**Hand-over after the customer visit: vertical take-off surveillance drone**

The customer inspects pipelines and sites, and builds and repairs its own field equipment. It needs a battery-powered surveillance drone that takes off and lands vertically and cruises on a wing, because most sites have no runway. It wants 60 a year. Price matters, but reliability matters as much: a middle-class product. Damaged pieces should be replaceable one by one.

**Flight**
- Payload 10 kg; take-off mass 35 kg including it.
- One hour at 25 m/s with full payload, plus take-off, landing and a reserve. Dash speed 30 m/s.
- Hold heading in hover in 10 m/s of wind.
- Gusts of 2.5 g; touchdown at 1.2 m/s on firm ground.

**Must fit**
- Payload box 250 x 140 x 90 mm, with a camera looking straight down through at least 55 mm of clear opening. Plug M12 A-coded, 8 pins; 12 V, 40 W.
- Their 1.4 GHz data radio: 176 x 139.3 x 27.8 mm, 668 g, 12 V, 20 W.
- Their battery packs: 22.2 V, 30 Ah, 200 x 76 x 70 mm, 2.6 kg each. The aircraft's supply is 44.4 V.

**Transport and handling**
- Span up to 4.4 m. Standing height up to 850 mm, for the shelter's door.
- Dismantled, nothing longer than 1.7 m.
- Two people rig it in 15 minutes without tools. A hex key is allowed for changing the payload.

**Environment and safety**
- IP54, -20 to 40 °C.
- People work close to the rotors. Switching on must not start a motor, and an operator must be able to cut all motors by a path independent of the flight controls.

## Design

Places are in millimetres aft of the nose, out from the centre plane, or up from the ground.

**What the brief asks of the airframe**

The drives are sized for 38.7 kg, because my mass estimate exceeds the 35 kg asked (decision 4). That is 380 N, or 95 N a rotor in hover. The other cases are a 2.5 g gust on the wing and a touchdown at 1.2 m/s.

**Decisions**

1. **Separate rotors for lifting and cruising.** Hover takes about 145 A at 44.4 V, or 6.4 kW. A plain multicopter would empty four packs (4 x 22.2 V x 30 Ah = 2.66 kWh) in 25 minutes, so it can't fly the hour. Tilting rotors would save a motor, but each tilt joint would carry up to 155 N and be a single point of failure. Four fixed rotors on two booms lift, and one pusher drives the cruise.

2. **Four packs, in the nose.** Four minutes of hover use 0.43 kWh and a 20% reserve 0.53 kWh, which leaves 1.7 kWh for the hour. Two packs would leave 0.6 kWh; six would add 5.2 kg. The packs balance the tail. By estimate the centre of gravity lies at 658 empty and 666 loaded, against 664 midway between the rotors.

3. **A wing of 3,914 span in four panels.** Its area is about 1.29 m², so cruise at 25 m/s needs a lift coefficient of 380 / (383 Pa x 1.29) = 0.77. Carbon tubes carry the bending. The main joiner, 25.9 x 20, sees 190 N x 755 mm / 1,099 mm³ = 130 MPa per g at the side frame, or 326 MPa at 2.5 g.

4. **Formed ASA skins instead of laminated sandwich.** Laminates would save only part of what the formed skins weigh, which is about (2.0 m² x 0.8 mm + 0.86 m² x 1.5 mm) x 1.07 kg/l = 3.1 kg. They would also mean 14 hand-laid shells an aircraft, 840 a year, and harder repairs. Formed skins, 1.5 thick on the fuselage and mostly 0.8 on the wing, stand on rigid foam, plywood ribs and sintered PA12 fittings. The price is a wider miss of the mass target.

5. **Tubes that slide in the cold.** ASA shrinks by about 0.36% over 40 K, and carbon hardly at all. Each inner spar is bonded only at the boom and waxed at its other seats. The longer side, 493, shrinks by 1.8; the spar ends 2.5 short of the joint.

6. **Rotors leaning 7° outward.** Drag torque alone gives 3.2 N m / 95 N = 34 mm of yaw lever. The lean adds sin 7° x 592 = 72 mm in the same sense, for heading control in wind.

7. **A V-tail at 40°.** An upright fin of the same 636 length would reach 966, above the 850 limit. The V stays at about 740 and needs only two servos.

8. **A payload module that drops out of the belly.** A hatch would make the crew work inside the fuselage. Here the module hooks into two cradles on the right, swings up on the left and takes four M4 screws. Its tray has 322 of length and about 116 of height, and the camera looks through a 64 port.

9. **A sprung front bow and a stiff rear leg.** The pusher's tip has 50 of ground clearance, so the rear leg is a stiff 6 mm plate. The bow of 7075 does the springing. It takes 68% of the weight: 130 N a foot x 232 mm / 315 mm³ = 96 MPa per g at its outer bolt hole, so it yields near 5 g.

**Drives: needed against given**

- **Lift rotors.** Hover needs 3.2 N m; the motors peak at 5 N m. Four times 155 N is 1.6 times the weight. Two 10 x 22 x 6 ball bearings take the thrust. The 30 x 27 carbon arm sees 155 N x 435 mm / 912 mm³ = 74 MPa.
- **Pusher.** Limited to 75 A, it gives 4 N m. The 12 inch pitch at 7,500 rpm advances 38 m/s, above the 30 m/s dash; the thrust left there isn't shown.
- **Ailerons.** At 30 m/s and full deflection: 551 Pa x 0.0031 m³ x 0.25 = 0.43 N m. The geared servo is rated 0.8 and stalls at 2.4. Horn and servo arm are both 22 long, so the ratio is 1:1 and the rod carries 20 N.
- **Ruddervators.** They have a smaller area and the same servo.

**Power, leads and the stop path**

Two strings of two packs feed a 400 A main switch, and an 80 A fuse guards each controller. All five motors at their peaks draw 4 x 79 + 75 = 391 A. Nine power and five signal connectors mate blind as wing panels, tail and arms go on, so no lead is plugged by hand at those joints.

The arming button sits between the front rotors. If it closed the main switch, a fault in the autopilot could start a rotor beside the hand. So button and autopilot only hold the switch once it is closed. A pulse from the stop's transmitter closes it, and the operator sends that from outside the rotors' reach. A receiver reset in flight sends no pulse and opens nothing. Motors are then armed by radio.

The separate stop receiver also opens the main switch without the autopilot, and the switch stays open until the next closing pulse. After landing the operator opens it this way before anyone comes near.

Both boards stand on a sealed aluminium deck, which leads the regulator board's heat away. A 40 mm fan cools the radio with filtered air. Two hoses join the pitot tube to its sensor.

**Making, at 60 aircraft a year**

- **Skins:** vacuum-formed ASA, router-trimmed. The fuselage halves have 1.2° of draft and part on the centre plane.
- **Fittings, hatches, control surfaces, pods:** sintered PA12. Bosses, latch pockets and connector seats come in one piece without moulds.
- **Bulkheads and plain ribs:** laser-cut plywood, 3 thick; the rib at the outer spar's end is 6. Edges stay bare for the bond.
- **Bow, rear leg, horns, propeller caps:** laser-cut aluminium; the bow is then rolled.
- **Deck and payload tray:** laser-cut 5052; the tray is folded.
- **Couplings, motor mounts, firewall, propeller washer:** turned aluminium, which gives the arm spigot its 0.05 clearance. The mounts are also milled.
- **Bus bars:** laser-cut copper, tinned.
- **Boom tubes:** 7075 tube, sawn and drilled.
- **Tip lenses:** printed in clear resin.
- **Gaskets:** laser-cut foam.
- **Carrier and regulator boards:** FR4 circuit boards, made to our own layout.
- **Bought:** carbon tubes, foam, glass tape, motors, controllers, propellers, servos, latches, connectors, autopilot, antennas, fasteners.

**Assembly and service**

1. Join bulkheads, side frames, longerons and leg saddle, and bond them between the fuselage halves.
2. Add roof foam, wing roots and joiners, then bow, fin and rear leg.
3. Build the deck on the bench and screw it in from below.
4. Thread ribs and boom saddle on the spars; bond cores and skins; hang the ailerons.
5. Build the tail and the four arms.
6. In the field, slide on the wing panels and tail and close their latches. Plug in the arms and tighten their collars by hand. Hang in the payload module, strap in and plug in the packs, and shut the hatches.

The controllers' fuses are reached through the battery hatch. The deck comes out once the payload module is off.

**Check against the brief**

The model below has no change that the buyer's two answers may bring. Both answers hold up its release.

| Target | Verdict |
|---|---|
| 35 kg with 10 kg payload | Missed: 38.7 kg estimated. At 35 kg it carries 6.3 kg. Question to the buyer: will either do? If not, shells, frames and fittings must all get lighter: even weightless shells would leave 38.7 - 3.1 = 35.6 kg |
| One hour at 25 m/s | To be tested; the energy allows 1.7 kW on average, payload and radio included. The cruise power has to be worked out first |
| 30 m/s dash | To be tested, once thrust and drag at that speed are worked out |
| Heading in 10 m/s wind | To be tested |
| 2.5 g gust | To be tested; joiner 326 MPa, to be compared with the tube's rated strength |
| 1.2 m/s touchdown | To be tested; the bow is estimated to yield at 1.7 m/s |
| Payload box, view, plug, power | Box, view and plug met: 322 x 174 x about 116 of room; 64 opening; 48 W, with two of the plug's 2 A contacts for each pole. Power is to be tested, as the converter's heat is open, see below |
| Radio, packs, 44.4 V | Sizes and voltage met: 203 of length for the packs' 200, a 189 x 116 opening for the radio. The packs' data sheet must still show 73 A in hover and 196 A at peak |
| Span 4.4 m, height 850 | Met: 3.91 m, about 740 |
| Longest piece 1.7 m | Met: fuselage, 1.46 m |
| Rigging without tools | Met; only the payload module's screws need the hex key allowed |
| 15 minutes | To be tested |
| Pieces replaceable one by one | Missed for bonded skins, ribs and frames; wing panels, tail, arms, motors, hatches and payload module come off singly. Question to the buyer: will a spare wing panel or fuselage do where a bonded piece is damaged? |
| IP54, -20 to 40 °C | To be tested, with the packs' capacity at -20 °C |
| No start at switch-on, independent stop | Independent stop: the circuit has it, but its range is untested, and a way to cut the motors without the autopilot if the solid-state switch fails shorted must be worked out. The button can't close the main switch. When the transmitter closes it, no start rests on the autopilot holding the motors disarmed: to be tested |
| Middle price | Not costed; due before release |
| Reliability | Not shown: no lift rotor has a stand-in in hover, so a failure analysis is needed |

**Weak spots still open**

- The mass, as above, until the buyer answers.
- The roof over the payload bay is estimated to buckle only about 6% above the load at which the bow yields. A drop test comes first; if the roof gives way before the bow, its foam core must be thicker.
- The rear leg has no spring, so a tail-first landing is hard. Its load at 1.2 m/s must be worked out; if leg or fin seat can't take it, the leg needs a spring.
- The sealed avionics room has no cooling air. With the payload drawing 4 A, its converter is estimated to run 65 to 70 K above the room. In 40 °C air that is at least 105 to 110 °C; if its rating is lower, the deck must draw off more heat.

design.py (build123d, millimetres) builds the pieces and their assembly, and ends with product, the parts list, where each made piece names the folder of its shop programs. Its other words: bodies: what moves as one, the first standing still; joins: how the copies of a body hold; joints: a tree, each at 0 in the pose drawn; loops: pins that close a linkage; cables: drawn only; order: each copy with the way it comes from, and how far; show: about six seconds of the product at work; carries: the load of its use; yearly: how many are made in a year; spec: the ratings, loads, sizes and flows of such a product; drives: what moves each axis; tools: tool points with their payload; balances: it walks, flies, swims or balances. Part 1 of 5:

FILE: design.py
"""Electric VTOL surveillance aircraft of 35 kg: high wing, four lift rotors on two booms, V-tail and pusher.

Airframe pieces share the aircraft's datum: x along the left wing, y aft from the nose tip, z up from the floor.
"""
import math
from bisect import bisect
from functools import cache

from build123d import *


# ---------------------------------------------------------------- walls and fits
HULL_WALL, WING_WALL, PRINT_WALL, FLAP_WALL, PLY = 1.5, 0.8, 1.1, 0.9, 3
TAPE_T, TAPE_GLUE, TAPE_HALF, NOSE_LAP = 0.2, 0.1, 14, 0.19  # glass tape behind the seams; round a wing's nose it laps about 20 each way
OUTER_TOP_WALL = 0.9  # the formed wall strays most on this skin
GLUE = 0.2  # bond line under a skin
SPLIT = 0.15 / 2  # half of the bond line between two rims, which the trimming leaves a little proud
BED = 0.3  # adhesive or set filler under a fitting that lies on the skin
SEAM = 0.5  # round hatches and covers
SLIP = 0.1  # a bonded tube in a turned seat
FIT = 0.3  # a tube, pin or connector in a sintered or laser-cut seat
LEAD_IN = 0.5
PILOT = {2.2: 1.7, 2.9: 2.3}  # pilot holes for tapping screws
CLEAR = {2.2: 2.5, 2.9: 3.2, 3: 3.4, 4: 4.5, 5: 5.5}
WIDE_CLEAR = {3: 3.8, 4: 4.8}  # for screws whose inserts lie far apart in a sintered piece

# ---------------------------------------------------------------- fuselage
# y, half width, belly, back, height of the widest line, fullness above and below it
HULL = [(0, 0, 308, 308, 308, 2, 2), (14, 27, 285, 332, 308, 2, 2.1), (45, 47, 271, 355, 309, 2.05, 2.25),
        (95, 67, 257, 382, 314, 2.1, 2.4), (160, 86, 245, 410, 323, 2.2, 2.55), (250, 104, 235, 437, 339, 2.25, 2.75),
        (350, 116, 230, 458, 358, 2.3, 2.9), (460, 124, 229, 473, 375, 2.3, 3), (580, 127, 231, 482, 384, 2.3, 3.1),
        (720, 126, 235, 482, 386, 2.3, 3.1), (880, 120, 242, 471, 383, 2.3, 3), (1040, 109, 250, 455, 372, 2.3, 2.8),
        (1250, 90, 261, 432, 355, 2.3, 2.6), (1455, 70, 272, 408, 343, 2.3, 2.5), (1620, 53, 283, 386, 335, 2.2, 2.3),
        (1782, 37, 293, 367, 330, 2, 2)]
HULL_DRAFT = math.tan(math.radians(1.2))  # away from the centre plane
TAIL_JOINT, TAIL_END, THRUST_Z = 1455, 1782, 330
BAY_FRONT, BAY_REAR, BAY_TOP, BAY_CORNER, BAY_GAP = 497, 937, 395, 45, 2.5
# A sponge strip runs right round the bay, on bulkheads and side frames; the module's end walls and rim flanges squeeze it by 27%
BAY_LAND, BAY_SEAL, BAY_SEAL_H = 2, (2.5, 8.5), 6.2  # its seat behind the skin's edge; depths under the skin; free height
BAY_FLANGE, RIM_LEG, MODULE_FRAME = 9.5, 6, 12  # the rim flange's depth, its lap on the skin; the end walls' width
FRONT_WALL_Y, REAR_WALL_Y, FIN_WALL_Y = BAY_FRONT - BAY_LAND - PLY, BAY_REAR + BAY_LAND, 1300  # front faces of the bulkheads
BAY_SCREWS, BAY_BOSS, TRAY_BOSS = [(549, 383), (888, 383)], 13, 10  # y, z; diameters
# The module is hooked into the right lugs' cradles, which take its weight and place it, and is swung up into the left lugs' forks
LUG_X, LUG, LUG_PLAY, CRADLE, BOSS_PLAY, BAY_SWING = 103, (10, 20, 9), 0.8, 2.5, 0.4, 4.5  # thickness, width and drop under the screw
TRAY_SCREWS = [(571 + 99 * k, 298) for k in range(4)]
TRAY_X, TRAY_Z, TRAY_Y, TRAY_TOP, TRAY_T, TRAY_CORNER = 94, 278, (558, 880), 306, 1.5, 4
TRAY_SCREW_L, TRAY_SCREW_TIP = (30, 30, 25, 20), 87
BELLY_SEAM, SEAM_GROOVE, SEAM_FOOT = (530, 904, 306), (1.5, 0.4), (76, 250)  # the module's belly panel: y, y, z; width, depth; x and z where it runs out
PORT_Y, PORT_D = 620, 64  # the camera port in the module's belly
PANE, PANE_Z, PORT_SEAT = (68, 1.5), 237, (39, 522, 660)  # diameter and thickness; half width, y, y
PAYLOAD_Y = 690  # the payload's centre of gravity
SIDE_X, SHELF_X, DECK_Z, DECK_T = 80, 66, BAY_TOP + BAY_LAND, 0.8
DECK_HALF, DECK_Y, DECK_MID = 81, (498, 936), (BAY_FRONT + BAY_REAR) / 2
DECK_SCREWS, SILL_SCREW_Y = [(71, DECK_MID + 98.5 * k) for k in range(-2, 3)], 502
DECK_SEAL, DECK_SEAL_W, SHELF_T, DECK_BOSS = (80, 210.5), 4, 3.5, (8, 7)  # half width and half length of the gasket
ANTENNAS = [(628, 485), (1347, 424)]  # y, z of the foot
ANTENNA_D, ANTENNA_H, SMA_D, ANTENNA_HOLE = 28, 55, 6.35, 12  # SMA, 1/4-36
CHIN_Y, CHIN_HALF = (160, 303), 48
CHIN_SCREWS = [(x, 178 + 36 * k) for x, rows in ((40, range(4)), (12, (0, 3))) for k in rows]
PITOT_Y, PITOT_Z, PITOT_D, HOSE_AT, HOSE_HOLE = (137, 205), 224, 5, (0, 232), 10
NIPPLE_D, NIPPLE_L, NIPPLE_OFFSET, HOSE_ROOM = 1.6, 8, 1.6, 4  # one for total and one for static pressure
TAIL_PINS, TAIL_PIN_L = (385, 296), 96  # heights, length
# The arming button lies sunk in a well under the nose. That is between the front rotors, so it starts none: they are started and stopped by radio
ARMING_AT, BUTTON_BOSS, BUTTON_WELL, BUTTON_HOLE = (110, -45), (21.8, 9), (19, 5), 22  # y, angle on the right side; diameters and depths
# Two carbon longerons bridge the neck between battery hatch and payload bay, from the leg saddle to the main joiner
LONGERON_D, LONGERON_L, LONGERON_FOOT, LONGERON_RISE = (20, 17), 312, (94, 335, 383.5), 9
# Over the bay and behind it the roof alone bends in a landing. Rigid foam keeps it from buckling until the bow yields: from y to y, angle of its edges
ROOF_CORES, ROOF_CORE_T, SILL_LIP = {"Roof core": (516, 918, 62), "Shoulder core": (943, 1017, -16)}, 10, (2, 12)  # a lip stiffens the radio hatch's edges
LEAD_WAY = (83, 95, 290, 320)  # x and z of the leads' lane beside the packs
SADDLE_SHELF = (344, 346)  # z of a rib that braces the saddle's two frames and the wall between them
# A fan draws air through a filter in the module's belly and the payload bay, blows it along the radio, and out through the belly
FAN, FAN_HOLES, FAN_Z, FAN_WINDOW, FILTER_T = (40, 10), 32, 320, 37, 1.5
INLETS, OUTLETS = ([(11, y + 15 * k) for k in (-1, 0, 1)] for y in (550, 1268))  # they drain too
AIR_HOLE, FILTER_PAD = 10, (46, 50, 3)
# The leads pass the rear bulkhead through a foam seal, each in a hole of its own: x and diameter
SEAL_WAYS = {"pusher plus": (60, 4), "pusher minus": (54, 4), "pusher": (47, 2), "nose dipole": (24, 2), "radio data": (12, 4), "radio": (0, 2.5), "fan": (-8, 2),
             "video": (-18, 3), "rear antenna": (-27, 3), "left ruddervator": (-34, 2.5), "tail": (-40, 2.5), "right ruddervator": (-46, 2.5)}
SEAL_Z, SEAL_LAP, SEAL_T, SEAL_WINDOW = 418, 6, 2, (66, 9)  # the window's half width and half height
# Each tape: along the back or the keel, from y to y; frames and seats bridge the rest of the seam
SEAM_TAPES = {"Nose back tape": (1, 18, 126), "Nose keel tape": (-1, 18, 159), "Front keel tape": (-1, 414, 491), "Spine tape": (1, 496, 938),
              "Rear spine tape": (1, 943, 1010), "Rear keel tape": (-1, 943, 1059), "Tail spine tape": (1, 1304, 1403), "Module tape": (-1, PORT_SEAT[2] + 1, 931)}
TAIL_POWER, TAIL_SIGNAL = (20, 340), (-22, 340)  # x, z of the connectors

# Hatches lie on sloping sills: place, length, half outline of the opening, side latches, thumb screw
HATCHES = {"battery": (Location((0, 140, 362), (12.3, 0, 0)), 357, [(40, 51), (80, 94), (80, 317)], 26, 334),
           "radio": (Location((0, 1022, 421), (-5, 0, 0)), 274, [(58, 33), (58, 222)], 246, 18)}
HATCH_CORNER, SILL_DROP, SILL_T, SILL_END, GASKET_T, GASKET_W, THUMB_SEAT = 12, 2, 3, 2, 3, 6, 30
THUMB_WELLS, THUMB_WING, THUMB_L = {"battery": 40, "radio": 32}, (6, 24, 10), 38  # a fingertip has room on each side of the wing
TAIL_COVER, TAIL_COVER_L = Location((0, 1570, 301), (3.7, 0, 0)), 172
TAIL_COVER_SCREWS = [(28 - k, 16 + 47 * k) for k in range(4)]
SCOOP, SCOOP_Y = (14, -28, -21.5), (4, 163)  # half width and z of the mouths; y of the scoop's and of the outlet hood's

# ---------------------------------------------------------------- legs
BOW_T, BOW_Z, BOW_FLAT, BOW_R, BOW_ANGLE, BOW_LEG = 6, 240, 50, 175, 64, 148.6  # on its middle line
BOW_ROOT, BOW_END = (345, 403), (318, 338)  # y of the edges
BOW_WAIST = 24  # where the bend ends; the width follows the moment, so that the whole strip springs
BOW_SCREWS = [(side * x, y) for side in (-1, 1) for x, y in ((40, 362), (28, 386))]  # staggered, so that no section has two holes
FOOT_R, FOOT_L = 8, 48
FIN = [(275, 1276, 1438), (130, 1341, 1439)]  # z, leading and trailing edge
FIN_T, FIN_FLANGE, FIN_FLANGE_T, FIN_BOLT_L = 19, (1286, 1436, 23), 3.5, 16
FIN_BOLTS = [(16, 1320), (16, 1392)]
BLADE_Y, BLADE_TOP, BLADE_FOOT_Y = (1356, 1408), 242, 1396  # the rear leg
BLADE_SCREWS = [(y, z) for y in (1364, 1398) for z in (156, 193, 230)]
BLADE_TONGUE, BLADE_HOLE = (1370, 1392, 315), 25  # y, y, z: it goes on through the belly into the fin seat

# ---------------------------------------------------------------- wing
HALF_SPAN, ROOT_X, JOINT_X, TIP_X, WING_Z = 1957, 155, 1010, 1790, 416
ROOT_LE, ROOT_TE, LE_SWEEP, TE_SWEEP = 531, 974, 0.0385, -0.0935
WING_THICK, WING_CAMBER, WING_EDGE = 0.14, 0.04, 1.0  # half of the trailing edge is one skin
TIP = [(1790, 0), (1810, 3), (1830, 9), (1850, 19), (1870, 33), (1890, 52), (1908, 75), (1924, 102), (1937, 131),
       (1947, 160), (1953, 180), (HALF_SPAN, 195)]  # x, how far the leading edge falls back
FILLET = [(50, 62, 66, 1.26), (75, 50, 54, 1.17), (100, 32, 36, 1.09), (120, 13, 16, 1.04), (138, 3, 4, 1.01),
          (ROOT_X, 0, 0, 1)]  # x, growth fore and aft, rise of the upper side
ROOT_RIM = [(107, 530), (89, 565), (66, 615), (53, 660), (53, 705), (65, 765), (77, 815), (87, 865), (93, 905)]  # no feather edge
MAIN_SPAR, REAR_SPAR, OUTER_SPAR = (665, 432), (800, 426), (636, 423)  # y, z
MAIN_D, REAR_D, SLEEVE_D = (30, 26), (16, 14), (22, 20)  # carbon tubes, outside and bore
# Spars, sleeves and joiners are bonded while they sit on one master gauge, which sets their spacing; the seats' play fills with adhesive
MAIN_JOINER_D, REAR_JOINER_D, OUTER_D, JOINER_L = (25.9, 20), (13.8, 10), (19.9, 17), 640
# The skins grow 0.27% in 30 K and carbon doesn't, so each tube is bonded at one station: the spars in the boom saddle, sleeve and outer spar at the joint.
# At its other seats it is waxed: the adhesive takes up the play there, and the ribs slide
SPAR_END_PLAY, SLEEVE_X, OUTER_X, STUB_X = 2.5, 840, (845, 1660), 950
SPAR_L = JOINT_X - ROOT_X - 2 * SPAR_END_PLAY
INNER_RIBS, OUTER_RIBS = (320, 485, 850), (1230, 1640)
# Rigid foam under each skin keeps it from buckling: above or below, from x to x, thickness, share of the chord where it ends
CORES = {"root top": (1, 207, 609.5, 10, 0.78), "mid top": (1, 686.5, 978, 10, 0.78), "outer top": (1, 1062, 1777.5, 8, 0.67),
         "root bottom": (-1, 207, 609.5, 5, 0.78), "mid bottom": (-1, 686.5, 978, 5, 0.78), "outer bottom": (-1, 1062, 1777.5, 5, 0.67)}
CORE_FROM, RIB_TABS = 0.1, [(610, 686), (785, 815)]  # at the spars each rib reaches through the cores to the skins
BAYS = {"root": (167.5, 609.5), "mid": (686.5, 997.5), "outer": (1022.5, 1777.5)}  # from x to x, between the flanges of the sintered ribs
# Solid foam, from one share of the chord to another: each bay's nose carries the tape, and a wedge ties the skins together behind the cores
NOSE, WEDGE, WEDGE_BAYS = (0, 0.05), (0.78, 0.98), ("root", "mid")
ROOT_LATCHES, JOINT_LATCH = (606, 797), 700
ROOT_POWERS, ROOT_SIGNAL, JOINT_SIGNAL = [(700, 424), (726, 424)], (752, 428), (745, 426)  # y, z of the connectors, one for each motor
LENS_AT, LENS_R, LAMP_WAY, LAMP_Z = (1877, 620), 36, Vector(0.6, -0.8, 0), 419
VENTS = [(570, 686), (570, 726)]
AILERON = [(1065, 818), (1820, 762)]  # x, y of the hinge line's ends
AILERON_NOSE, AILERON_SERVO, AILERON_SPLIT = (9.8, 7.4), 357, 372  # two lengths for the printer
AILERON_SPIGOT, PIN_GRIP = (8, 30, 12), (7.5, -43)  # between the two lengths: y, y, length; the pocket where pliers reach the pin
HINGE_D, HINGE_PLAY, LIP, END_GAP, COVE = 3, 0.3, 4.5, 1.5, 11

# ---------------------------------------------------------------- tail
TAIL_ANGLE, TAIL_THICK, TAIL_EDGE = 40, 0.1, 0.7
TAIL = [(30, 1456), (110, 1474), (190, 1492), (270, 1510), (350, 1528), (420, 1544), (475, 1560), (520, 1580), (555, 1603),
        (583, 1631), (604, 1663), (619, 1697), (629, 1728), (636, 1755)]  # span, leading edge
TAIL_TE, TAIL_TE_SWEEP = 1753, 0.018
TAIL_SPARS, TAIL_SPAR_D, TAIL_SPAR_FROM = [(1545, 190), (1664, 440)], (10, 8), 9  # y, length
RUDDER_Y, RUDDER_S, RUDDER_NOSE, RUDDER_SERVO, RUDDER_LUGS = 1686, (115, 516), (7.2, 6.6), 163, (90, 300)
RUDDER_PIN, PIN_STOP, PIN_SLOT = (-11, 459.5), 461, (419, 439)  # the pin comes from the tip, a screw stops it, and a slot lets it be worked out

# ---------------------------------------------------------------- servos and linkage, from the push rod and the hinge
LINK_L, LINK_END_L, HORN_R, HORN_T, HORN_X, HORN_FOOT = 75, 17, 22, 3, -4.5, (6, 24, 2.5)
SERVO_CASE, SERVO_LUGS = (-41, -9, -27.5, 8, 15), [(-25, 12), (-25, -31.5)]
COVER_X, COVER_Y, COVER_T = (-68, 28), (-120, -36), 1.6
COVER_SCREWS = {where: [(x, -112 + 68 * k / (count - 1)) for x in (-64.7, 24.7) for k in range(count)] + [(-22, -116.7), (-22, -39.3)]
                for where, count in (("wing", 3), ("tail", 4))}  # so many along each side
BLISTER = [(-114, 2, 8), (-106, 7, 20), (-95, 10, 27), (-80, 11, 30), (-58, 11, 30), (-30, 9.5, 28.5)]  # y, half width, depth
SERVO_LEAD_Y, COVER_VENTS = -99, [(-50, -99), (-50, -82)]

# ---------------------------------------------------------------- booms and rotors
BOOM_X, BOOM_Z, CANT = 648, 402, 7
FRONT_FACE, REAR_FACE, FRONT_ROTOR, REAR_ROTOR = 515, 969, 72, 1256
BOOM_D, ARM_D = (26, 22), (30, 27)
BOOM_HOLES, BOOM_HOLE_D = [y for y, _ in ROOT_POWERS], 14
FAIRING = [(549, 17, 17), (590, 20, 18), (665, 23, 19), (745, 24, 19), (820, 23, 19), (890, 20, 18), (935, 17, 17)]
SADDLE_HALF, SADDLE_LAP = 26, 12
COUPLING_THREAD, COUPLING_PITCH, COUPLING_D = 38, 1.5, 33  # M38 x 1.5
SPIGOT_D, SPIGOT_L, SPIGOT_PLAY, LEAD_BORE = 25, 33, 0.05, 18  # the spigot takes the arm's moment, and the collar only keeps it in
SOCKET_L, SOCKET_SHOW, SOCKET_THREAD_L, SOCKET_TAIL_D, SOCKET_SEAT = 88, 34, 13, 30, 49
PLUG_L, PLUG_FLANGE_D, PLUG_FLANGE_L, PLUG_SEAT = 54, 35.8, 6, 8
COLLAR_D, COLLAR_Y, COLLAR_LIP = 42, (-14, 18), 33.4
RING_CORD, RING_GROOVE_D, RING_GROOVE_Y = 1.5, 35.4, (10, 12)  # an O-ring, squeezed by a fifth, keeps the collar from shaking loose
# Pins clock every joint from the saddle to the motor, and so set its lean; the dowel enters before the contacts do
PIN_D, PIN_HOLE, DOWEL_R, DOWEL_IN, DOWEL_OUT, CROSS_PIN_L = 3, 3.1, 15.3, 4, 10, 8
SOCKET_PIN, PLUG_PIN, POD_PIN, KEY_SCREW_Y = (-42, 9), (15, 8.3), (78, 9.5), -28  # y, radius of the inner end
MOUNT_COLLAR, MOUNT_TIP, MOUNT_SPIGOT, MOUNT_BORE, MOUNT_HOLE = (48, 52), -18, 45, 24, 12
TONGUE_Z, TONGUE_FILLET, MOUNT_WAYS = (-2, 5), 3, [(5, -7.4, 4.6), (-5, -7.4, 4.6), (0, -8.4, 3)]  # x, z, size of a hole for each lead
# y from the rotor toward the wing, half width, belly, back, widest line, fullness above and below
POD = [(-64, 0, 2, 2, 2, 2, 2), (-60, 13, -7, 11, 2, 2.2, 2), (-50, 27, -15, 23, 7, 2.9, 2.1), (-32, 44, -21, 31, 12, 3.7, 2.3),
       (0, 53, -23, 33, 14, 4, 2.3), (30, 45, -22, 32, 12, 3.7, 2.3), (52, 29, -19, 25, 6, 2.8, 2.2),
       (72, 19, -17, 18, 1, 2.1, 2), (92, 16.3, -16.3, 16.3, 0, 2, 2)]
POD_WALL, POD_WELL, ESC_Z = 1.1, 95, -15
# Outrunners: diameter, bell's top, propeller's seat, bolt circle, shaft's end
LIFT_MOTOR, PUSH_MOTOR = (92, 30, 32, 30, 37), (70, 56, 67, 40, 114)
SHAFT_D, PROP_PCD, PROP_HUB, CAP_D, CAP_T = 10, 23, (34, 8), 32, 2
LIFT_BLADE = [(10, 26, 0, 7), (28, 30, 4, 7), (50, 45, 11, 6.8), (75, 63, 19, 6.5), (110, 67, 17, 6), (165, 61, 12, 5),
              (225, 51, 9, 4), (280, 40, 7, 3), (315, 31, 6.5, 2.2), (330, 20, 6, 1.5)]  # radius, chord, pitch angle, thickness
PUSH_BLADE = [(10, 26, 30, 14), (35, 28, 38, 12), (70, 38, 34, 9), (110, 44, 25, 7.5), (160, 41, 18, 6), (215, 32, 14, 4.5),
              (258, 21, 12, 3), (279.5, 11, 11, 1.8)]
PUSH_HUB, WASHER_T = (38, 20), 4
DRIVE_PIN, DISC_SPRING = (3, 8), (20, 10.2, 1.1, 1.2)  # two pins turn the wooden hub, and a disc spring follows it as it dries
FIREWALL_D, FIREWALL_T, FIREWALL_CUP, FIREWALL_L, FIREWALL_WAY = 73, 3, (66, 58), 16, (21, 14)
FIREWALL_SCREWS, FIREWALL_SCREW_Y = (90, 210, 330), 9
BLADE_ANGLES, PUSHER_ANGLE = (-39, 49, 34, -42), 94

# ---------------------------------------------------------------- latches and electrics
LATCH_POCKET, LATCH_DEPTH, LATCH_PAD = (22, -26, 46), 9, 3
LATCH_SCREWS, KEEPER_SCREWS = [(-4.5, 38), (4.5, 38)], [(-4.5, -17), (4.5, -17)]
POWER_D, SIGNAL_D, SOCKET_DEPTH, PLUG_DEPTH = 20, 12, 14, 10  # blind-mate connectors
KEYWAY, RECESS, SHOULDER = (3.1, 1.2), 0.2, 1.5  # each has a keyway and stops on a shoulder, its face just under the joint's
ESC_SIZE, PUSH_ESC_SIZE, ESC_EAR = (34, 56), (34, 70), 21
TUNNEL, TUNNEL_WAYS, TUNNEL_FIN = (15.7, -7, 6), 9, 1  # through the pusher controller's heat sink: half width, z, z
# The packs' place brings the centre of gravity to a third of the mean chord, between the rotors
PACK, PACK_Y, FLOOR_Z, STRAP_T, STRAPS = (76, 200, 70), 341.5, 262, 1, [(300, 374), (272, 426)]
PACK_ROOM, STOP_Z = (PACK_Y - PACK[1] / 2 - 1.5, PACK_Y + PACK[1] / 2 + 1.5), (250, 345)
PACK_SOCKET, PACK_PLUG_OUT, PACK_POLE = (34, 17, 12), 12, 8  # for a keyed plug with two 8 mm contacts; plus lies on the left in every pack
RADIO, RADIO_AT = (27.8, 176, 139.3), (1148, 272)
# The radio's two dipoles lie 370 and more from both satellite antennas: x and z on the rear bulkhead, y and z inside the nose
DIPOLE, DIPOLE_AT, NOSE_DIPOLE_AT = (12, 1, 90), (-70, 320), (110, 316)
RADIO_SCREWS = [(x, y) for x in (-21, 21) for y in (-65, 65)]
SPACER_X = 70
# The bus block stands on the front bulkhead, behind the packs. Its y is the height above the floor, its z points forward
BUS_HALF, BUS_Y, BUS_PLATE, BUS_DEPTH, BUS_WALL = 66, (266, 398), 1.2, 27, 0.9
BAR, BAR_SCREW_X, STUDS = (116, 16, 3), 43, [17 * k for k in range(-3, 4)]
MINUS_BAR, MOTOR_BAR, FUSE_PITCH, BARRIER_Y = (376, 7), (316, 14), 30, 360.5  # y, z of the underside
BLADE_T, LUG_T, LUG_L, SWITCH_BOX, SWITCH_INPUT = 1.5, 1.7, 18, (55, 268, 300), (40, 282)
LUG_BARRELS = (5.6, 7)  # for 10 and 8 AWG
SWITCH_SCREWS, BUS_COVER_SCREWS = [(-60, 294), (60, 294)], [(-25.5, BARRIER_Y), (25.5, BARRIER_Y), (0, 304)]
FEED_FUSE, FEED_FUSE_AT = (10, 26, 14), (STUDS[-1], 345)
RECEIVER, RECEIVER_AT = (20, 32, 8), (-104, 315)  # the stop receiver lies beside the bus block
CARRIER, CARRIER_Y, CARRIER_HOLES, DAMPER_H = (92, 92), 736, (78, 78), 12
REGULATOR, REGULATOR_Y, REGULATOR_HOLES, STANDOFF_H = (126, 124), 583, (75, 112), 3
GAP_FILLER = (120, 24)  # under the converters' chips and diodes, it leads their heat into the deck
BOARD_T, AUTOPILOT, AUTOPILOT_HOLES, AUTOPILOT_FEET = 1.6, (38.4, 22), 30, 2.5
PAYLOAD_SOCKET, SERVICE_SOCKET = (-20, 860), (20, 860)
BREATHER_AT, BREATHER_D, BREATHER_T = (0, 820), 20, 0.3  # nose and avionics room breathe into the filtered bay, so the barometers follow the height
CARRIER_PLUGS = {"motors": (26, -41), "switch": (13, -41), "front antenna": (0, -42), "airspeed": (-13, -41), "wing": (40, -1),
                 "tail": (-26, 41), "rear antenna": (-14, 41), "first 5 V": (10, 40), "second 5 V": (-2, 40), "radio": (24, 41),
                 "feeds": (-40, -20), "service": (41, 22)}
RAILS = ("left aileron", "left ruddervator", "first 5 V", "payload", "radio", "second 5 V", "right ruddervator", "right aileron")
REGULATOR_PLUGS = {"feed": (54, -55), "feeds": (0, -56), **{rail: (15 * (3.5 - k), 45) for k, rail in enumerate(RAILS)}}


# ================================================================ plain solids and places
def block(x0, x1, y0, y1, z0, z1):
    return Solid.make_box(x1 - x0, y1 - y0, z1 - z0, Plane((x0, y0, z0)))


def rod(d, a, b):
    way = Vector(b) - Vector(a)
    return Solid.make_cylinder(d / 2, way.length, Plane(a, z_dir=way))


def post(d, place, z0, z1):
    return place * rod(d, (0, 0, z0), (0, 0, z1))


def spanwise(d, at, x0, x1):
    return rod(d, (x0, *at), (x1, *at))


def bore(d, a, b):
    """A hole from a to b, with a lead-in at a."""
    mouth = Plane(a, z_dir=Vector(b) - Vector(a))
    return rod(d, a, b) + Solid.make_cone(d / 2 + 2 * LEAD_IN, d / 2 - LEAD_IN, 3 * LEAD_IN, mouth.offset(-LEAD_IN))


def prism(sketch, plane, z0, z1):
    return [Solid.extrude(plane.offset(z0) * face, plane.z_dir * (z1 - z0)) for face in sketch.faces()]


def rounded(x0, x1, y0, y1, radius):
    with BuildSketch() as outline:
        with Locations(((x0 + x1) / 2, (y0 + y1) / 2)):
            RectangleRounded(x1 - x0, y1 - y0, radius)
    return outline.sketch


def aim(point, way, across=None):
    return Plane(point, x_dir=across, z_dir=way).location


def other(place):
    """The same place on the right-hand side."""
    p = Plane(place)
    return aim((-p.origin.X, p.origin.Y, p.origin.Z), (-p.z_dir.X, p.z_dir.Y, p.z_dir.Z), (p.x_dir.X, -p.x_dir.Y, -p.x_dir.Z))


def both(*places):
    return [*places, *map(other, places)]


def spot(place, *point):
    return (place * Pos(*point)).position


def mirrored(part):
    with BuildPart() as twin:
        add(mirror(part, Plane.YZ, mode=Mode.PRIVATE))
    return twin.part


def solve(f, low, high):
    """Where f changes sign between low and high."""
    for _ in range(40):
        mid = (low + high) / 2
        low, high = (mid, high) if (f(mid) > 0) == (f(low) > 0) else (low, mid)
    return low


DOWN, LEFT, AFT, AHEAD = Rot(180, 0, 0), Rot(0, 90, 0), Rot(-90, 0, 0), Rot(90, 0, 0)  # turn a part's z that way


# ================================================================ bodies of the fuselage and the pods
def row_at(rows, y):
    """The row at y, on smooth curves that leave the nose as a parabola."""
    knots = [math.sqrt(r[0] - rows[0][0]) for r in rows]
    s = math.sqrt(max(y - rows[0][0], 0))
    k = min(bisect(knots, s), len(rows) - 1)

    def slope(i, c):
        a, b = max(i - 1, 0), min(i + 1, len(rows) - 1)
        if i in (a, b):
            return (rows[b][c] - rows[a][c]) / (knots[b] - knots[a])
        p, q = knots[i] - knots[a], knots[b] - knots[i]
        return ((rows[i][c] - rows[a][c]) * q / p + (rows[b][c] - rows[i][c]) * p / q) / (p + q)

    h = knots[k] - knots[k - 1]
    t = (s - knots[k - 1]) / h
    return [(1 + 2 * t) * (1 - t) ** 2 * rows[k - 1][c] + t * (1 - t) ** 2 * h * slope(k - 1, c)
            + t * t * (3 - 2 * t) * rows[k][c] + t * t * (t - 1) * h * slope(k, c) for c in range(1, 7)]


def body_point(y, angle, wall=0, rows=HULL, draft=HULL_DRAFT):
    """On the left side, wall inside the surface; the angle runs from -90 at the belly to 90 on the back."""
    now, on = row_at(rows, y), row_at(rows, y + 0.01)
    half, belly, back = (now[c] + way * wall * math.hypot(1, (on[c] - now[c]) / 0.01) for c, way in enumerate((-1, 1, -1)))
    mid, n = now[3], now[4] if angle > 0 else now[5]
    cos, sin = abs(math.cos(math.radians(angle))), math.sin(math.radians(angle))
    r = (cos ** n + abs(sin) ** n) ** (-1 / n)
    x = half * r * cos
    return Vector(x, y, mid + ((back - mid if angle > 0 else mid - belly) * r - draft * x) * sin)


def body_section(y, wall=0, rows=HULL, draft=HULL_DRAFT):
    left = [body_point(y, 9 * k, wall, rows, draft) for k in range(-10, 11)]
    return Wire([Edge.make_spline(side, parameters=list(range(21))) for side in (left, [Vector(-p.X, p.Y, p.Z) for p in left])])


def hull_stations(y0, y1, wall):
    stations = [max(y0, wall + 0.25)]
    while stations[-1] < y1 or len(stations) < 4:
        stations.append(stations[-1] + min(1.2 + 0.4 * stations[-1], 45, (y1 - y0) / 3))
    shrink = (y1 - stations[0]) / (stations[-1] - stations[0])
    return [stations[0] + (y - stations[0]) * shrink for y in stations]


@cache
def hull(y0, y1, wall=0):
    """The fuselage's body between two stations, wall inside its surface."""
    return Solid.make_loft([body_section(y, wall) for y in hull_stations(y0, y1, wall)])


def pod_body(wall=0):
    stations = [POD[0][0] + wall + 0.3, POD[0][0] + wall + 1.5, -59, -54, -47, -38, -27, -14, 0, 14, 28, 41, 54, 67, 80, POD[-1][0]]
    return Solid.make_loft([body_section(y, wall, POD, 0) for y in (stations[:-2] if wall else stations)])


def flank(y, z, wall=0):
    return body_point(y, solve(lambda a: body_point(y, a, wall).Z - z, -90, 90), wall).X


def belly(x, y, wall=0):
    return body_point(y, solve(lambda a: body_point(y, a, wall).X - max(x, 0.01), -90, 0), wall).Z


INSIDE = HULL_WALL + GLUE


# ================================================================ aerofoils
def foil_point(t, lead, chord, thick, camber, edge, wall=0, rise=1):
    """y, z at t: -1 is the trailing edge below, 0 the nose, 1 the trailing edge above."""
    def on(t):
        u, r = t * t, abs(t)
        half = 5 * thick * chord * (0.2969 * r - 0.126 * u - 0.3516 * u ** 2 + 0.2843 * u ** 3 - 0.1036 * u ** 4) + edge * u
        z = camber * chord * u * (1 - u) * (1 - 0.625 * u) / 0.18 + (half if t > 0 else -half)
        return Vector(lead + u * chord, z * (1 + (rise - 1) * (1 + math.tanh(8 * t)) / 2))
    way = (on(t + 0.001) - on(t - 0.001)).normalized()
    return on(t) + Vector(way.Y, -way.X) * wall


def foil_wire(point, end=1.0):
    """A closed section through point(t), cut off square at that share of the chord."""
    points = [point(k / 14 * math.sqrt(end)) for k in range(-14, 15)]
    return Wire([Edge.make_spline(points, parameters=list(range(29))), Edge.make_line(points[-1], points[0])])


def leading(x):
    return ROOT_LE + LE_SWEEP * (x - ROOT_X)


def trailing(x):
    return ROOT_TE + TE_SWEEP * (x - ROOT_X)


def wing_point(x, t, wall=0, fore=0, aft=0, rise=1):
    chord = trailing(x) - leading(x)
    slim = min(chord / (chord + fore + aft), 1)  # the root fillet grows longer, not thicker
    p = foil_point(t, leading(x) - fore, chord + fore + aft, WING_THICK * slim, WING_CAMBER * slim, WING_EDGE, wall, rise)
    return Vector(x, p.X, WING_Z + p.Y)


def wing_z(x, y, side, wall=0):
    return wing_point(x, side * solve(lambda t: wing_point(x, side * t, wall).Y - y, 0, 1), wall).Z


def foil_end(wall):
    return 1 if wall <= 0 else 0.96 if wall <= PRINT_WALL else 0.9


@cache
def wing(x0, x1, wall=0):
    return Solid.make_loft([foil_wire(lambda t: wing_point(x, t, wall), foil_end(wall)) for x in (x0, x1)], ruled=True)


def band(outer, inner):
    """A closed section between two rows of points."""
    steps = list(range(len(outer)))
    return Wire([Edge.make_spline(outer, parameters=steps), Edge.make_line(outer[-1], inner[-1]),
                 Edge.make_spline(inner[::-1], parameters=steps), Edge.make_line(inner[0], outer[0])])


def lining(x, t0, t1, outer, inner):
    """A section inside the wing, between two depths under its surface."""
    return band(*[[wing_point(x, t0 + (t1 - t0) * k / 14, wall) for k in range(15)] for wall in (outer, inner)])


def tail_point(s, lead, t, wall=0):
    p = foil_point(t, lead, TAIL_TE + TAIL_TE_SWEEP * s - lead, TAIL_THICK, 0, TAIL_EDGE, wall)
    return Vector(s, p.X, p.Y)


@cache
def tail(wall=0):
    """A tail panel's body: x along its span from the thrust line."""
    return Solid.make_loft([foil_wire(lambda t: tail_point(s, lead, t, wall), 0.9 if wall else 1) for s, lead in (TAIL[:-3] if wall else TAIL)])


def tail_z(s, y):
    (s0, lead0), (s1, lead1) = TAIL[0], TAIL[4]
    lead = lead0 + (lead1 - lead0) * (s - s0) / (s1 - s0)
    return -tail_point(s, lead, solve(lambda t: tail_point(s, lead, t).Y - y, 0, 1)).Z


UNDER = WING_WALL + GLUE

# ================================================================ places on the airframe
hinge_ends = [Vector(x, y, (wing_z(x, y, 1) + wing_z(x, y, -1)) / 2) for x, y in AILERON]
hinge_way = (hinge_ends[1] - hinge_ends[0]).normalized()
AILERON_L = (hinge_ends[1] - hinge_ends[0]).length
AILERON_AT = aim(hinge_ends[0], hinge_way.cross(Vector(0, 0, 1).cross(hinge_way)), hinge_way)
TAIL_AT = Location((0, 0, THRUST_Z), (0, -TAIL_ANGLE, 0))
RUDDER_IN_TAIL, RUDDER_L = Pos(RUDDER_S[0], RUDDER_Y, 0), RUDDER_S[1] - RUDDER_S[0]
RUDDER_AT = TAIL_AT * RUDDER_IN_TAIL
WING_LINK, TAIL_LINK_IN_TAIL = AILERON_AT * Pos(AILERON_SERVO, 0, 0), RUDDER_IN_TAIL * Pos(RUDDER_SERVO, 0, 0)
TAIL_LINK = TAIL_AT * TAIL_LINK_IN_TAIL
LINKS = both(WING_LINK) + both(TAIL_LINK)  # left and right aileron, left and right ruddervator


def cover_seats(where):
    """The heads of a servo cover's screws, just proud of the skin."""
    def skin(x, y):
        if where == "tail":
            p = spot(TAIL_LINK_IN_TAIL, x, y, 0)
            return tail_z(p.X, p.Y)
        p = spot(WING_LINK, x, y, 0)
        return wing_z(p.X, p.Y, -1) - p.Z
    return [Pos(x, y, skin(x, y) - 0.3) * DOWN for x, y in COVER_SCREWS[where]]


def hatch_latch(name):
    """In the sill's frame: where the floor of the left latch's pocket meets the sill."""
    at, _, _, along, _ = HATCHES[name]
    p = spot(at, 0, along, 0)
    angle = solve(lambda a: body_point(p.Y, a, LATCH_DEPTH).Z - p.Z, 0, 90)
    point = body_point(p.Y, angle, LATCH_DEPTH)
    end = solve(lambda a: (body_point(p.Y, a, INSIDE) - point).length - LATCH_POCKET[2], -60, angle)  # the floor runs out at the pocket's end
    down = (body_point(p.Y, end, INSIDE) - point).normalized()
    out = down.cross(body_point(p.Y + 1, angle, LATCH_DEPTH) - point).normalized()
    return at.inverse() * aim(point, out, down.cross(out))


# A latch's y runs from the joint toward its lever, its z out of the pocket
ROOT_LATCH_AT = [Pos(ROOT_X, y, round(wing_z(ROOT_X, y, 1)) - LATCH_DEPTH - 1) * Rot(0, 0, -90) for y in ROOT_LATCHES]
JOINT_LATCH_AT = aim((JOINT_X, JOINT_LATCH, round(wing_z(JOINT_X, JOINT_LATCH, -1)) + LATCH_DEPTH), (0, 0, -1), (0, 1, 0))
TAIL_LATCH_AT = Pos(round(flank(TAIL_JOINT, 340)) - LATCH_DEPTH - 2, TAIL_JOINT, 340) * LEFT
LATCHES = both(*ROOT_LATCH_AT) + both(JOINT_LATCH_AT) + both(TAIL_LATCH_AT) + [p for n in HATCHES for p in both(HATCHES[n][0] * hatch_latch(n))]

# An arm's y runs outward from the coupling's face, a pod's from the rotor toward the wing
FRONT_ARM = Pos(BOOM_X, FRONT_FACE, BOOM_Z) * Rot(0, CANT, 0) * Rot(0, 0, 180)
REAR_ARM = Pos(BOOM_X, REAR_FACE, BOOM_Z) * Rot(0, CANT, 0)
ARMS = both(FRONT_ARM) + both(REAR_ARM)  # front left, front right, rear left, rear right
REACH = [FRONT_FACE - FRONT_ROTOR] * 2 + [REAR_ROTOR - REAR_FACE] * 2
PODS = [arm * Pos(0, reach, 0) * Rot(0, 0, 180) for arm, reach in zip(ARMS, REACH)]
MOTORS = [pod * Pos(0, 0, TONGUE_Z[1]) for pod in PODS]
ROTORS = [motor * Rot(0, 0, angle) for motor, angle in zip(MOTORS, BLADE_ANGLES)]
PUSHER = Pos(0, TAIL_END + FIREWALL_T, THRUST_Z) * AFT
PUSHER_ROTOR = PUSHER * Rot(0, 0, PUSHER_ANGLE)
TAIL_ESC_IN_COVER = Pos(0, TAIL_COVER_L / 2, -16)
ESCS = [pod * Pos(0, -2, ESC_Z) for pod in PODS] + [TAIL_COVER * TAIL_ESC_IN_COVER]
ESC_SCREWS = [Pos(x, 0, -1.5) * DOWN for x in (-ESC_EAR, ESC_EAR)]
FIREWALL_SEATS = [aim((36.5 * math.cos(a), TAIL_END - FIREWALL_SCREW_Y, THRUST_Z + 36.5 * math.sin(a)), (math.cos(a), 0, math.sin(a)))
                  for a in map(math.radians, FIREWALL_SCREWS)]
LAMP_AT = aim(Vector(*LENS_AT, LAMP_Z) - LAMP_WAY * (LENS_R + 1), LAMP_WAY)
CHIN_SEATS = both(*[Pos(x, y, round(belly(x, y), 1) - 2) * DOWN for x, y in CHIN_SCREWS])
FIN_SEATS = both(*[Pos(x, y, round(belly(x, y), 1) - FIN_FLANGE_T - 1) * DOWN for x, y in FIN_BOLTS])
TRAY_SEATS = [Pos(TRAY_SCREW_TIP + length, y, z) * LEFT for (y, z), length in zip(TRAY_SCREWS, TRAY_SCREW_L)]
DECK_SILLS = [Location(), Pos(0, 2 * DECK_MID) * Rot(0, 0, 180)]
DECK_SEATS = both(*[Pos(x, y) for x, y in DECK_SCREWS]) + [sill * Pos(0, SILL_SCREW_Y) for sill in DECK_SILLS]
BAY_SEATS = [Pos(LUG_X + 12.5, y, z) * LEFT for y, z in BAY_SCREWS]
SENSOR_AT = Pos(-21, 215, 252)
chine = body_point(*ARMING_AT)
BUTTON_AT = other(aim(chine, (body_point(ARMING_AT[0] + 0.1, ARMING_AT[1]) - chine).cross(body_point(ARMING_AT[0], ARMING_AT[1] + 0.1) - chine)))
LONGERON_AT = Location(LONGERON_FOOT, (LONGERON_RISE - 90, 0, 0))
BUS_AT = Pos(0, FRONT_WALL_Y, 0) * AHEAD
FILTER_AT = Pos(0, REAR_WALL_Y + PLY + FILTER_T, FAN_Z) * AHEAD
FAN_AT = FILTER_AT * Pos(0, 0, -FAN[1])
PAYLOAD_SOCKET_AT, SERVICE_SOCKET_AT = (Pos(*at, DECK_Z - DECK_T) * DOWN for at in (PAYLOAD_SOCKET, SERVICE_SOCKET))
BUTTON_FLOOR = BUTTON_AT * Pos(0, 0, -BUTTON_WELL[1])
SOCKET_PIN_AT, PLUG_PIN_AT = Pos(0, SOCKET_PIN[0], 0) * DOWN, Pos(0, PLUG_PIN[0], 0) * LEFT  # on an arm
POD_PIN_AT, KEY_SCREW_AT = Pos(0, POD_PIN[0], 0) * LEFT * DOWN, Pos(0, KEY_SCREW_Y, 0) * DOWN
PIN_STOP_SEAT = Pos(PIN_STOP, 0, -5) * DOWN
# Connectors: the place where the halves meet, and their size. The socket lies against its z, the plug along it
ROOT_PLUGS = [(Pos(ROOT_X, *at) * LEFT, POWER_D) for at in ROOT_POWERS] + [(Pos(ROOT_X, *ROOT_SIGNAL) * LEFT, SIGNAL_D)]
JOINT_PLUGS = [(Pos(JOINT_X, *JOINT_SIGNAL) * LEFT, SIGNAL_D)]
TAIL_PLUGS = [(Pos(x, TAIL_JOINT, z) * AFT, d) for (x, z), d in ((TAIL_POWER, POWER_D), (TAIL_SIGNAL, SIGNAL_D))]


def square(side_x, side_y=None):
    return [(x * side_x / 2, y * (side_y or side_x) / 2) for x in (-1, 1) for y in (-1, 1)]


def bolt_circle(d):
    return square(d / math.sqrt(2))


def bow_station(run, side=1):
    """On the bow's middle line, run from its centre: x along the strip, z its upper normal."""
    angle = min(max(run - BOW_FLAT, 0) / BOW_R, math.radians(BOW_ANGLE))
    beyond = max(run - BOW_FLAT - BOW_R * math.radians(BOW_ANGLE), 0)
    x = min(run, BOW_FLAT) + BOW_R * math.sin(angle) + beyond * math.cos(angle)
    z = BOW_Z - BOW_R * (1 - math.cos(angle)) - beyond * math.sin(angle)
    return Location((side * x, 0, z), (0, side * math.degrees(angle), 0))


BOW_BEND_END = BOW_FLAT + BOW_R * math.radians(BOW_ANGLE)
BOW_RUN = BOW_BEND_END + BOW_LEG
FOOT_Z = bow_station(BOW_RUN).position.Z
FEET = both(bow_station(BOW_RUN) * Pos(0, sum(BOW_END) / 2, 0) * Rot(0, -90, 0)) + [Pos(0, BLADE_FOOT_Y, FOOT_Z)]


# ================================================================ features that several pieces share
def latch_outline(grow=0):
    half, y0, y1 = LATCH_POCKET[0] / 2 + grow, LATCH_POCKET[1] - grow, LATCH_POCKET[2] + grow
    return rounded(-half, half, y0, y1, 6.5 + grow)


def latch_pads(*places, rim=LATCH_PAD):
    return [s for p in places for s in prism(latch_outline(rim), Plane(p), -7.5, 30)]


def latch_pockets(*places):
    pilots = [post(PILOT[2.2], p * Pos(x, y), -6.3, 1) for p in places for x, y in LATCH_SCREWS + KEEPER_SCREWS]
    return [s for p in places for s in prism(latch_outline(), Plane(p), 0, 30)] + pilots


def connector_bosses(plugs, way):
    """way: 1 on the plugs' side of a joint, -1 on the sockets'."""
    return [post(d + 4, place, 0, way * ((PLUG_DEPTH if way > 0 else SOCKET_DEPTH) + SHOULDER)) for place, d in plugs]


def connector_seats(plugs, way):
    """Bores with a key and a shoulder, and a way on for the leads."""
    depth, half = way * (PLUG_DEPTH if way > 0 else SOCKET_DEPTH), (KEYWAY[0] - FIT) / 2
    return [place * (bore(d + FIT, (0, 0, 0), (0, 0, depth)) + post(d - 2 * SHOULDER, Pos(), 0, 1.5 * depth)
                     - block(-half, half, d / 2 - KEYWAY[1] + FIT / 2, d, *sorted((way * 3 * LEAD_IN, 2 * depth)))) for place, d in plugs]


def cover_outline(grow=0):
    return rounded(COVER_X[0] - grow, COVER_X[1] + grow, COVER_Y[0] - grow, COVER_Y[1] + grow, 5 + grow)


@cache
def servo_bay(where):
    """Walls, screw pillars and two webs with pads for the servo's lugs"""
    with BuildPart() as bay:
        with BuildSketch():
            add(cover_outline(1.6))
            add(cover_outline(-0.3), mode=Mode.SUBTRACT)
            with Locations(*COVER_SCREWS[where]):
                Circle(3.3)
        extrude(amount=40, both=True)
        add([block(x0, x1, y - LINK_L - half, y - LINK_L + half, 1, 40) for x, y in SERVO_LUGS for x0, x1, half in ((*COVER_X, 1), (x - 6, x + 6, 3))])
        add(rod(7, (COVER_X[0] - 5, SERVO_LEAD_Y, 0), (COVER_X[0] + 5, SERVO_LEAD_Y, 0)), mode=Mode.SUBTRACT)
    return bay.part


def servo_pilots(where):
    return ([post(PILOT[2.2], seat, -7.5, 1) for seat in cover_seats(where)]
            + [post(PILOT[2.2], Pos(x, y - LINK_L), 0, 6.5) for x, y in SERVO_LUGS])


def cover_recess(inner):
    """What the cover takes out of the wing: all between the skin and inner."""
    return prism(cover_outline(SEAM), Plane.XY, -40, -2)[0] - inner


def nose_zone(x0, x1, length, radii, grow, front):
    """In a hinge's frame: the round nose of a control surface, and all aft of front."""
    r0, r1 = (radii[0] + (radii[1] - radii[0]) * x / length + grow for x in (x0, x1))
    return Solid.make_cone(r0, r1, x1 - x0, Plane((x0, 0, 0), x_dir=(0, 1, 0), z_dir=(1, 0, 0))) + block(x0, x1, front, 120, -40, 40)


def esc_pads(place):
    return [place * block(x - 6.5, x + 6.5, -6.2, 6.2, -20, 7.5) for x in (-ESC_EAR, ESC_EAR)]


def esc_window(place, size, corner):
    width, length = size
    return [*prism(rounded(-width / 2 - 0.4, width / 2 + 0.4, -length / 2 - 0.4, length / 2 + 0.4, corner), Plane(place), -20, 9),
            *prism(rounded(-ESC_EAR - 4.4, ESC_EAR + 4.4, -4.4, 4.4, 3), Plane(place), -20, 0),
            *[post(PILOT[2.2], place * Pos(x, 0), -1, 6) for x in (-ESC_EAR, ESC_EAR)]]


# ================================================================ fuselage
def bay_outline(gap=0):
    return rounded(BAY_FRONT + gap, BAY_REAR - gap, 150, BAY_TOP - gap, BAY_CORNER - gap)

def hatch_profile(name, grow=0):
    return rounded(-grow, HATCHES[name][1] + grow, -grow, 160, HATCH_CORNER + grow)


@cache
def fuselage_cuts():
    """The openings of a fuselage half, seen from the side."""
    with BuildSketch() as cuts:
        add(bay_outline())
        add(rounded(BOW_ROOT[0] - 2.5, BOW_ROOT[1] + 2.5, 190, BOW_Z + BOW_T / 2 + 2.5, 6.5))
        for name, (at, *_) in HATCHES.items():
            add(Location((at.position.Y, at.position.Z), at.orientation.X) * hatch_profile(name, SEAM))
            latch = at * hatch_latch(name)
            corners = [spot(latch, x * LATCH_POCKET[0] / 2, y, z) for x in (-1, 1) for y in (0, LATCH_POCKET[2]) for z in (2, LATCH_DEPTH)]
            add(rounded(min(p.Y for p in corners), max(p.Y for p in corners), min(p.Z for p in corners), latch.position.Z + 20, 6.5))
        add(Pos(TAIL_JOINT, TAIL_LATCH_AT.position.Z) * Rot(0, 0, -90) * latch_outline())
        add(rounded(ROOT_POWERS[0][0] - 11, ROOT_SIGNAL[0] + 10, ROOT_POWERS[0][1] - 10, ROOT_SIGNAL[1] + 8, 8))
        for at, d in ((MAIN_SPAR, 27), (REAR_SPAR, 15)):
            with Locations(at):
                Circle(d / 2)
    return cuts.sketch


def fuselage_holes():
    """Drilled in each half: x, y, z, way, diameter."""
    holes = [((x, y, belly(x, y) - 3), 1, CLEAR[2.2] + 0.5) for x, y in CHIN_SCREWS]
    holes += [((x, y, belly(x, y) - 3), 1, CLEAR[4] + 0.5) for x, y in FIN_BOLTS]
    holes += [((*at, belly(*at) - 3), 1, d) for at, d in ((HOSE_AT, HOSE_HOLE), ((0, sum(BLADE_TONGUE[:2]) / 2), BLADE_HOLE), *[(at, AIR_HOLE) for at in OUTLETS])]
    return holes + [((0, y, z + 1), -1, ANTENNA_HOLE) for y, z in ANTENNAS]


@cache
def make_left_fuselage_shell():
    with BuildPart() as shell:
        add(hull(0, TAIL_JOINT + 20))
        add(hull(0, TAIL_JOINT + 30, HULL_WALL), mode=Mode.SUBTRACT)
        add(block(SPLIT, 200, -10, TAIL_JOINT - 0.3, 200, 500), mode=Mode.INTERSECT)
        add(prism(fuselage_cuts(), Plane.YZ, -1, 200), mode=Mode.SUBTRACT)
        add([rod(d, at, Vector(at) + (0, 0, 9 * way)) for at, way, d in fuselage_holes()], mode=Mode.SUBTRACT)
    return shell.part


def make_right_fuselage_shell():
    with BuildPart() as shell:
        add(mirrored(make_left_fuselage_shell()))
        add(post(BUTTON_HOLE, BUTTON_AT, -BUTTON_BOSS[1], 3), mode=Mode.SUBTRACT)
    return shell.part


def make_button_seat():
    """Sinks the arming button under the skin, where nothing brushes it"""
    d, length = BUTTON_BOSS
    with BuildPart() as seat:
        add(post(d + 10, BUTTON_AT, -length, 5))
        add(hull(ARMING_AT[0] - 30, ARMING_AT[0] + 30, INSIDE), mode=Mode.INTERSECT)
        add(post(d, BUTTON_AT, -length, 0))
        add([post(12.3, BUTTON_AT, -length, 0), post(BUTTON_WELL[0], BUTTON_FLOOR, 0, length)], mode=Mode.SUBTRACT)
    return seat.part


def seam_tape(name):
    """Inside the seam of two halves"""
    way, y0, y1 = SEAM_TAPES[name]

    def section(y):
        edge = solve(lambda a: body_point(y, way * a, HULL_WALL).X - TAPE_HALF, 0, 90)
        rows = [[body_point(y, way * (edge + (90 - edge) * k / 3), HULL_WALL + TAPE_GLUE + depth) for k in range(4)] for depth in (0, TAPE_T)]
        return band(*[row + [Vector(-p.X, p.Y, p.Z) for p in row[-2::-1]] for row in rows])
    with BuildPart() as tape:
        add(Solid.make_loft([section(y) for y in hull_stations(y0, y1, 0)]))
        add([post(ANTENNA_HOLE + 1, Pos(0, y, z), -15, 5) for y, z in ANTENNAS], mode=Mode.SUBTRACT)
    return tape.part


def roof_core(name):
    """Bonded under both halves, and eased over their seam's tape"""
    y0, y1, edge = ROOF_CORES[name]
    angles = [edge + (90 - edge) * k / 12 for k in range(13)]

    def section(y):
        rows = [[body_point(y, angle, INSIDE + depth + TAPE_T * (angle > 78)) for angle in angles] for depth in (0, ROOF_CORE_T)]
        return band(*[row + [Vector(-p.X, p.Y, p.Z) for p in row[-2::-1]] for row in rows])
    with BuildPart() as sheet:
        add(Solid.make_loft([section(y) for y in hull_stations(y0, y1, 0)]))
        add(post(ANTENNA_HOLE + 2, Pos(0, *ANTENNAS[0]), -25, 5), mode=Mode.SUBTRACT)
    return sheet.part


def bulkhead(y, windows, holes=()):
    """A plate across the fuselage, cut to its narrower face; windows: x0, x1, z0, z1."""
    at = min((y, y + PLY), key=lambda s: body_point(s, 0).X)
    with BuildPart() as plate:
        extrude(Pos(0, y - at, 0) * Face(body_section(at, INSIDE - 0.05)), amount=PLY, dir=(0, 1, 0))
        for window in windows:
            add(prism(rounded(*window, 8), Plane.XZ, -y - PLY, -y), mode=Mode.SUBTRACT)
        for x, z, d in holes:
            add(rod(d, (x, y, z), (x, y + PLY, z)), mode=Mode.SUBTRACT)
    return plate.part


def longeron_run(y):
    """How far along a longeron that station lies."""
    return (y - LONGERON_FOOT[1]) / math.cos(math.radians(LONGERON_RISE))


def make_front_bulkhead():
    x, _, z = spot(LONGERON_AT, 0, 0, longeron_run(FRONT_WALL_Y + PLY / 2))
    return bulkhead(FRONT_WALL_Y, [(-62, 62, 405, 427)], [(side * x, z, LONGERON_D[0] + 1) for side in (1, -1)])


def make_rear_bulkhead():
    x, z = SEAL_WINDOW
    return bulkhead(REAR_WALL_Y, [(-x, x, SEAL_Z - z, SEAL_Z + z)], [(0, FAN_Z, FAN_WINDOW)] + [(x, FAN_Z + z, CLEAR[3]) for x, z in square(FAN_HOLES)])


def make_cable_seal():
    """Keeps the radio's cooling air from the avionics; the leads are threaded through before their plugs go on"""
    with BuildPart() as seal:
        with BuildSketch():
            RectangleRounded(*[2 * (half + SEAL_LAP) for half in SEAL_WINDOW], 8)
            for x, d in SEAL_WAYS.values():
                with Locations((x, 0)):
                    Circle(d / 2, mode=Mode.SUBTRACT)
        extrude(amount=SEAL_T)
    return seal.part


def make_fin_bulkhead():
    return bulkhead(FIN_WALL_Y, [(-52, 52, 300, 392)])


def tail_sockets(way):
    """Seats for the two pins and the connectors of the tail joint, from its face toward way."""
    pins = [bore(REAR_JOINER_D[0] + FIT, (0, TAIL_JOINT, z), (0, TAIL_JOINT + way * (TAIL_PIN_L / 2 + 0.2), z)) for z in TAIL_PINS]
    return pins + connector_seats(TAIL_PLUGS, way)


def tail_bosses(way):
    pins = [rod(REAR_JOINER_D[0] + 5, (0, TAIL_JOINT, z), (0, TAIL_JOINT + way * (TAIL_PIN_L / 2 + 2), z)) for z in TAIL_PINS]
    y0, y1 = sorted((TAIL_JOINT, TAIL_JOINT + way * (TAIL_PIN_L / 2 + 2)))
    webs = [block(-1, 1, y0, y1, TAIL_PINS[0], 420), block(-1, 1, y0, y1, 260, TAIL_PINS[1])] + [block(-80, 80, y0, y1, z - 0.7, z + 0.7) for z in TAIL_PINS]
    return pins + connector_bosses(TAIL_PLUGS, way) + webs  # the pins take pitch and yaw, and the latches only hold the tail on


def make_tail_frame():
    """Closes the fuselage and takes the tail's pins, latches and plugs"""
    front = TAIL_JOINT - TAIL_PIN_L / 2 - 3
    with BuildPart() as room:
        add(hull(front - 2, TAIL_JOINT - 2.5, INSIDE + PRINT_WALL))
        add(tail_bosses(-1) + latch_pads(*both(TAIL_LATCH_AT)), mode=Mode.SUBTRACT)
    with BuildPart() as frame:
        add(hull(front, TAIL_JOINT, INSIDE))
        add(room.part, mode=Mode.SUBTRACT)
        add(tail_sockets(-1) + latch_pockets(*both(TAIL_LATCH_AT)), mode=Mode.SUBTRACT)
    return frame.part


def deck_seal(grow=0):
    (x, y), width = DECK_SEAL, DECK_SEAL_W
    return rounded(-x - grow, x + grow, DECK_MID - y - grow, DECK_MID + y + grow, 6 + grow) - rounded(
        width - x + grow, x - width - grow, DECK_MID - y + width + grow, DECK_MID + y - width - grow, 6 - width - grow)


def deck_seat_cuts(screws):
    """The gasket's groove and blind holes for inserts."""
    return prism(deck_seal(0.5), Plane.XY, DECK_Z - 1, DECK_Z + SILL_DROP) + [post(4, Pos(x, y, DECK_Z), -1, DECK_BOSS[1] - 1.5) for x, y in screws]


def make_deck_sill():
    """Closes the deck's seat between the side frames"""
    with BuildPart() as sill_:
        add(block(SLIP - SHELF_X, SHELF_X - SLIP, FRONT_WALL_Y + PLY + SLIP, DECK_MID - DECK_SEAL[1] + DECK_SEAL_W + 3.5, DECK_Z, DECK_Z + SHELF_T))
        add(post(DECK_BOSS[0], Pos(0, SILL_SCREW_Y, DECK_Z), 0, DECK_BOSS[1]))
        add(deck_seat_cuts([(0, SILL_SCREW_Y)]), mode=Mode.SUBTRACT)
    return sill_.part


def make_deck_gasket():
    """Foam, squeezed by a third: it keeps the bay's splash water from the avionics and the packs"""
    with BuildPart() as seal:
        extrude(deck_seal(), amount=GASKET_T, dir=(0, 0, 1))
    return seal.part


def bay_hull(wall):
    return hull(BAY_FRONT - 20, BAY_REAR + 20, wall)


def make_bay_seal():
    with BuildPart() as seal:
        with BuildSketch(Plane.YZ):
            add(rounded(BAY_FRONT - BAY_LAND, BAY_REAR + BAY_LAND, 150, DECK_Z, 0.2))
            add(bay_outline(BAY_SEAL_H - BAY_LAND), mode=Mode.SUBTRACT)
        extrude(amount=140, both=True)
        add(bay_hull(BAY_SEAL[0]), mode=Mode.INTERSECT)
        add(bay_hull(BAY_SEAL[1]), mode=Mode.SUBTRACT)
    return seal.part
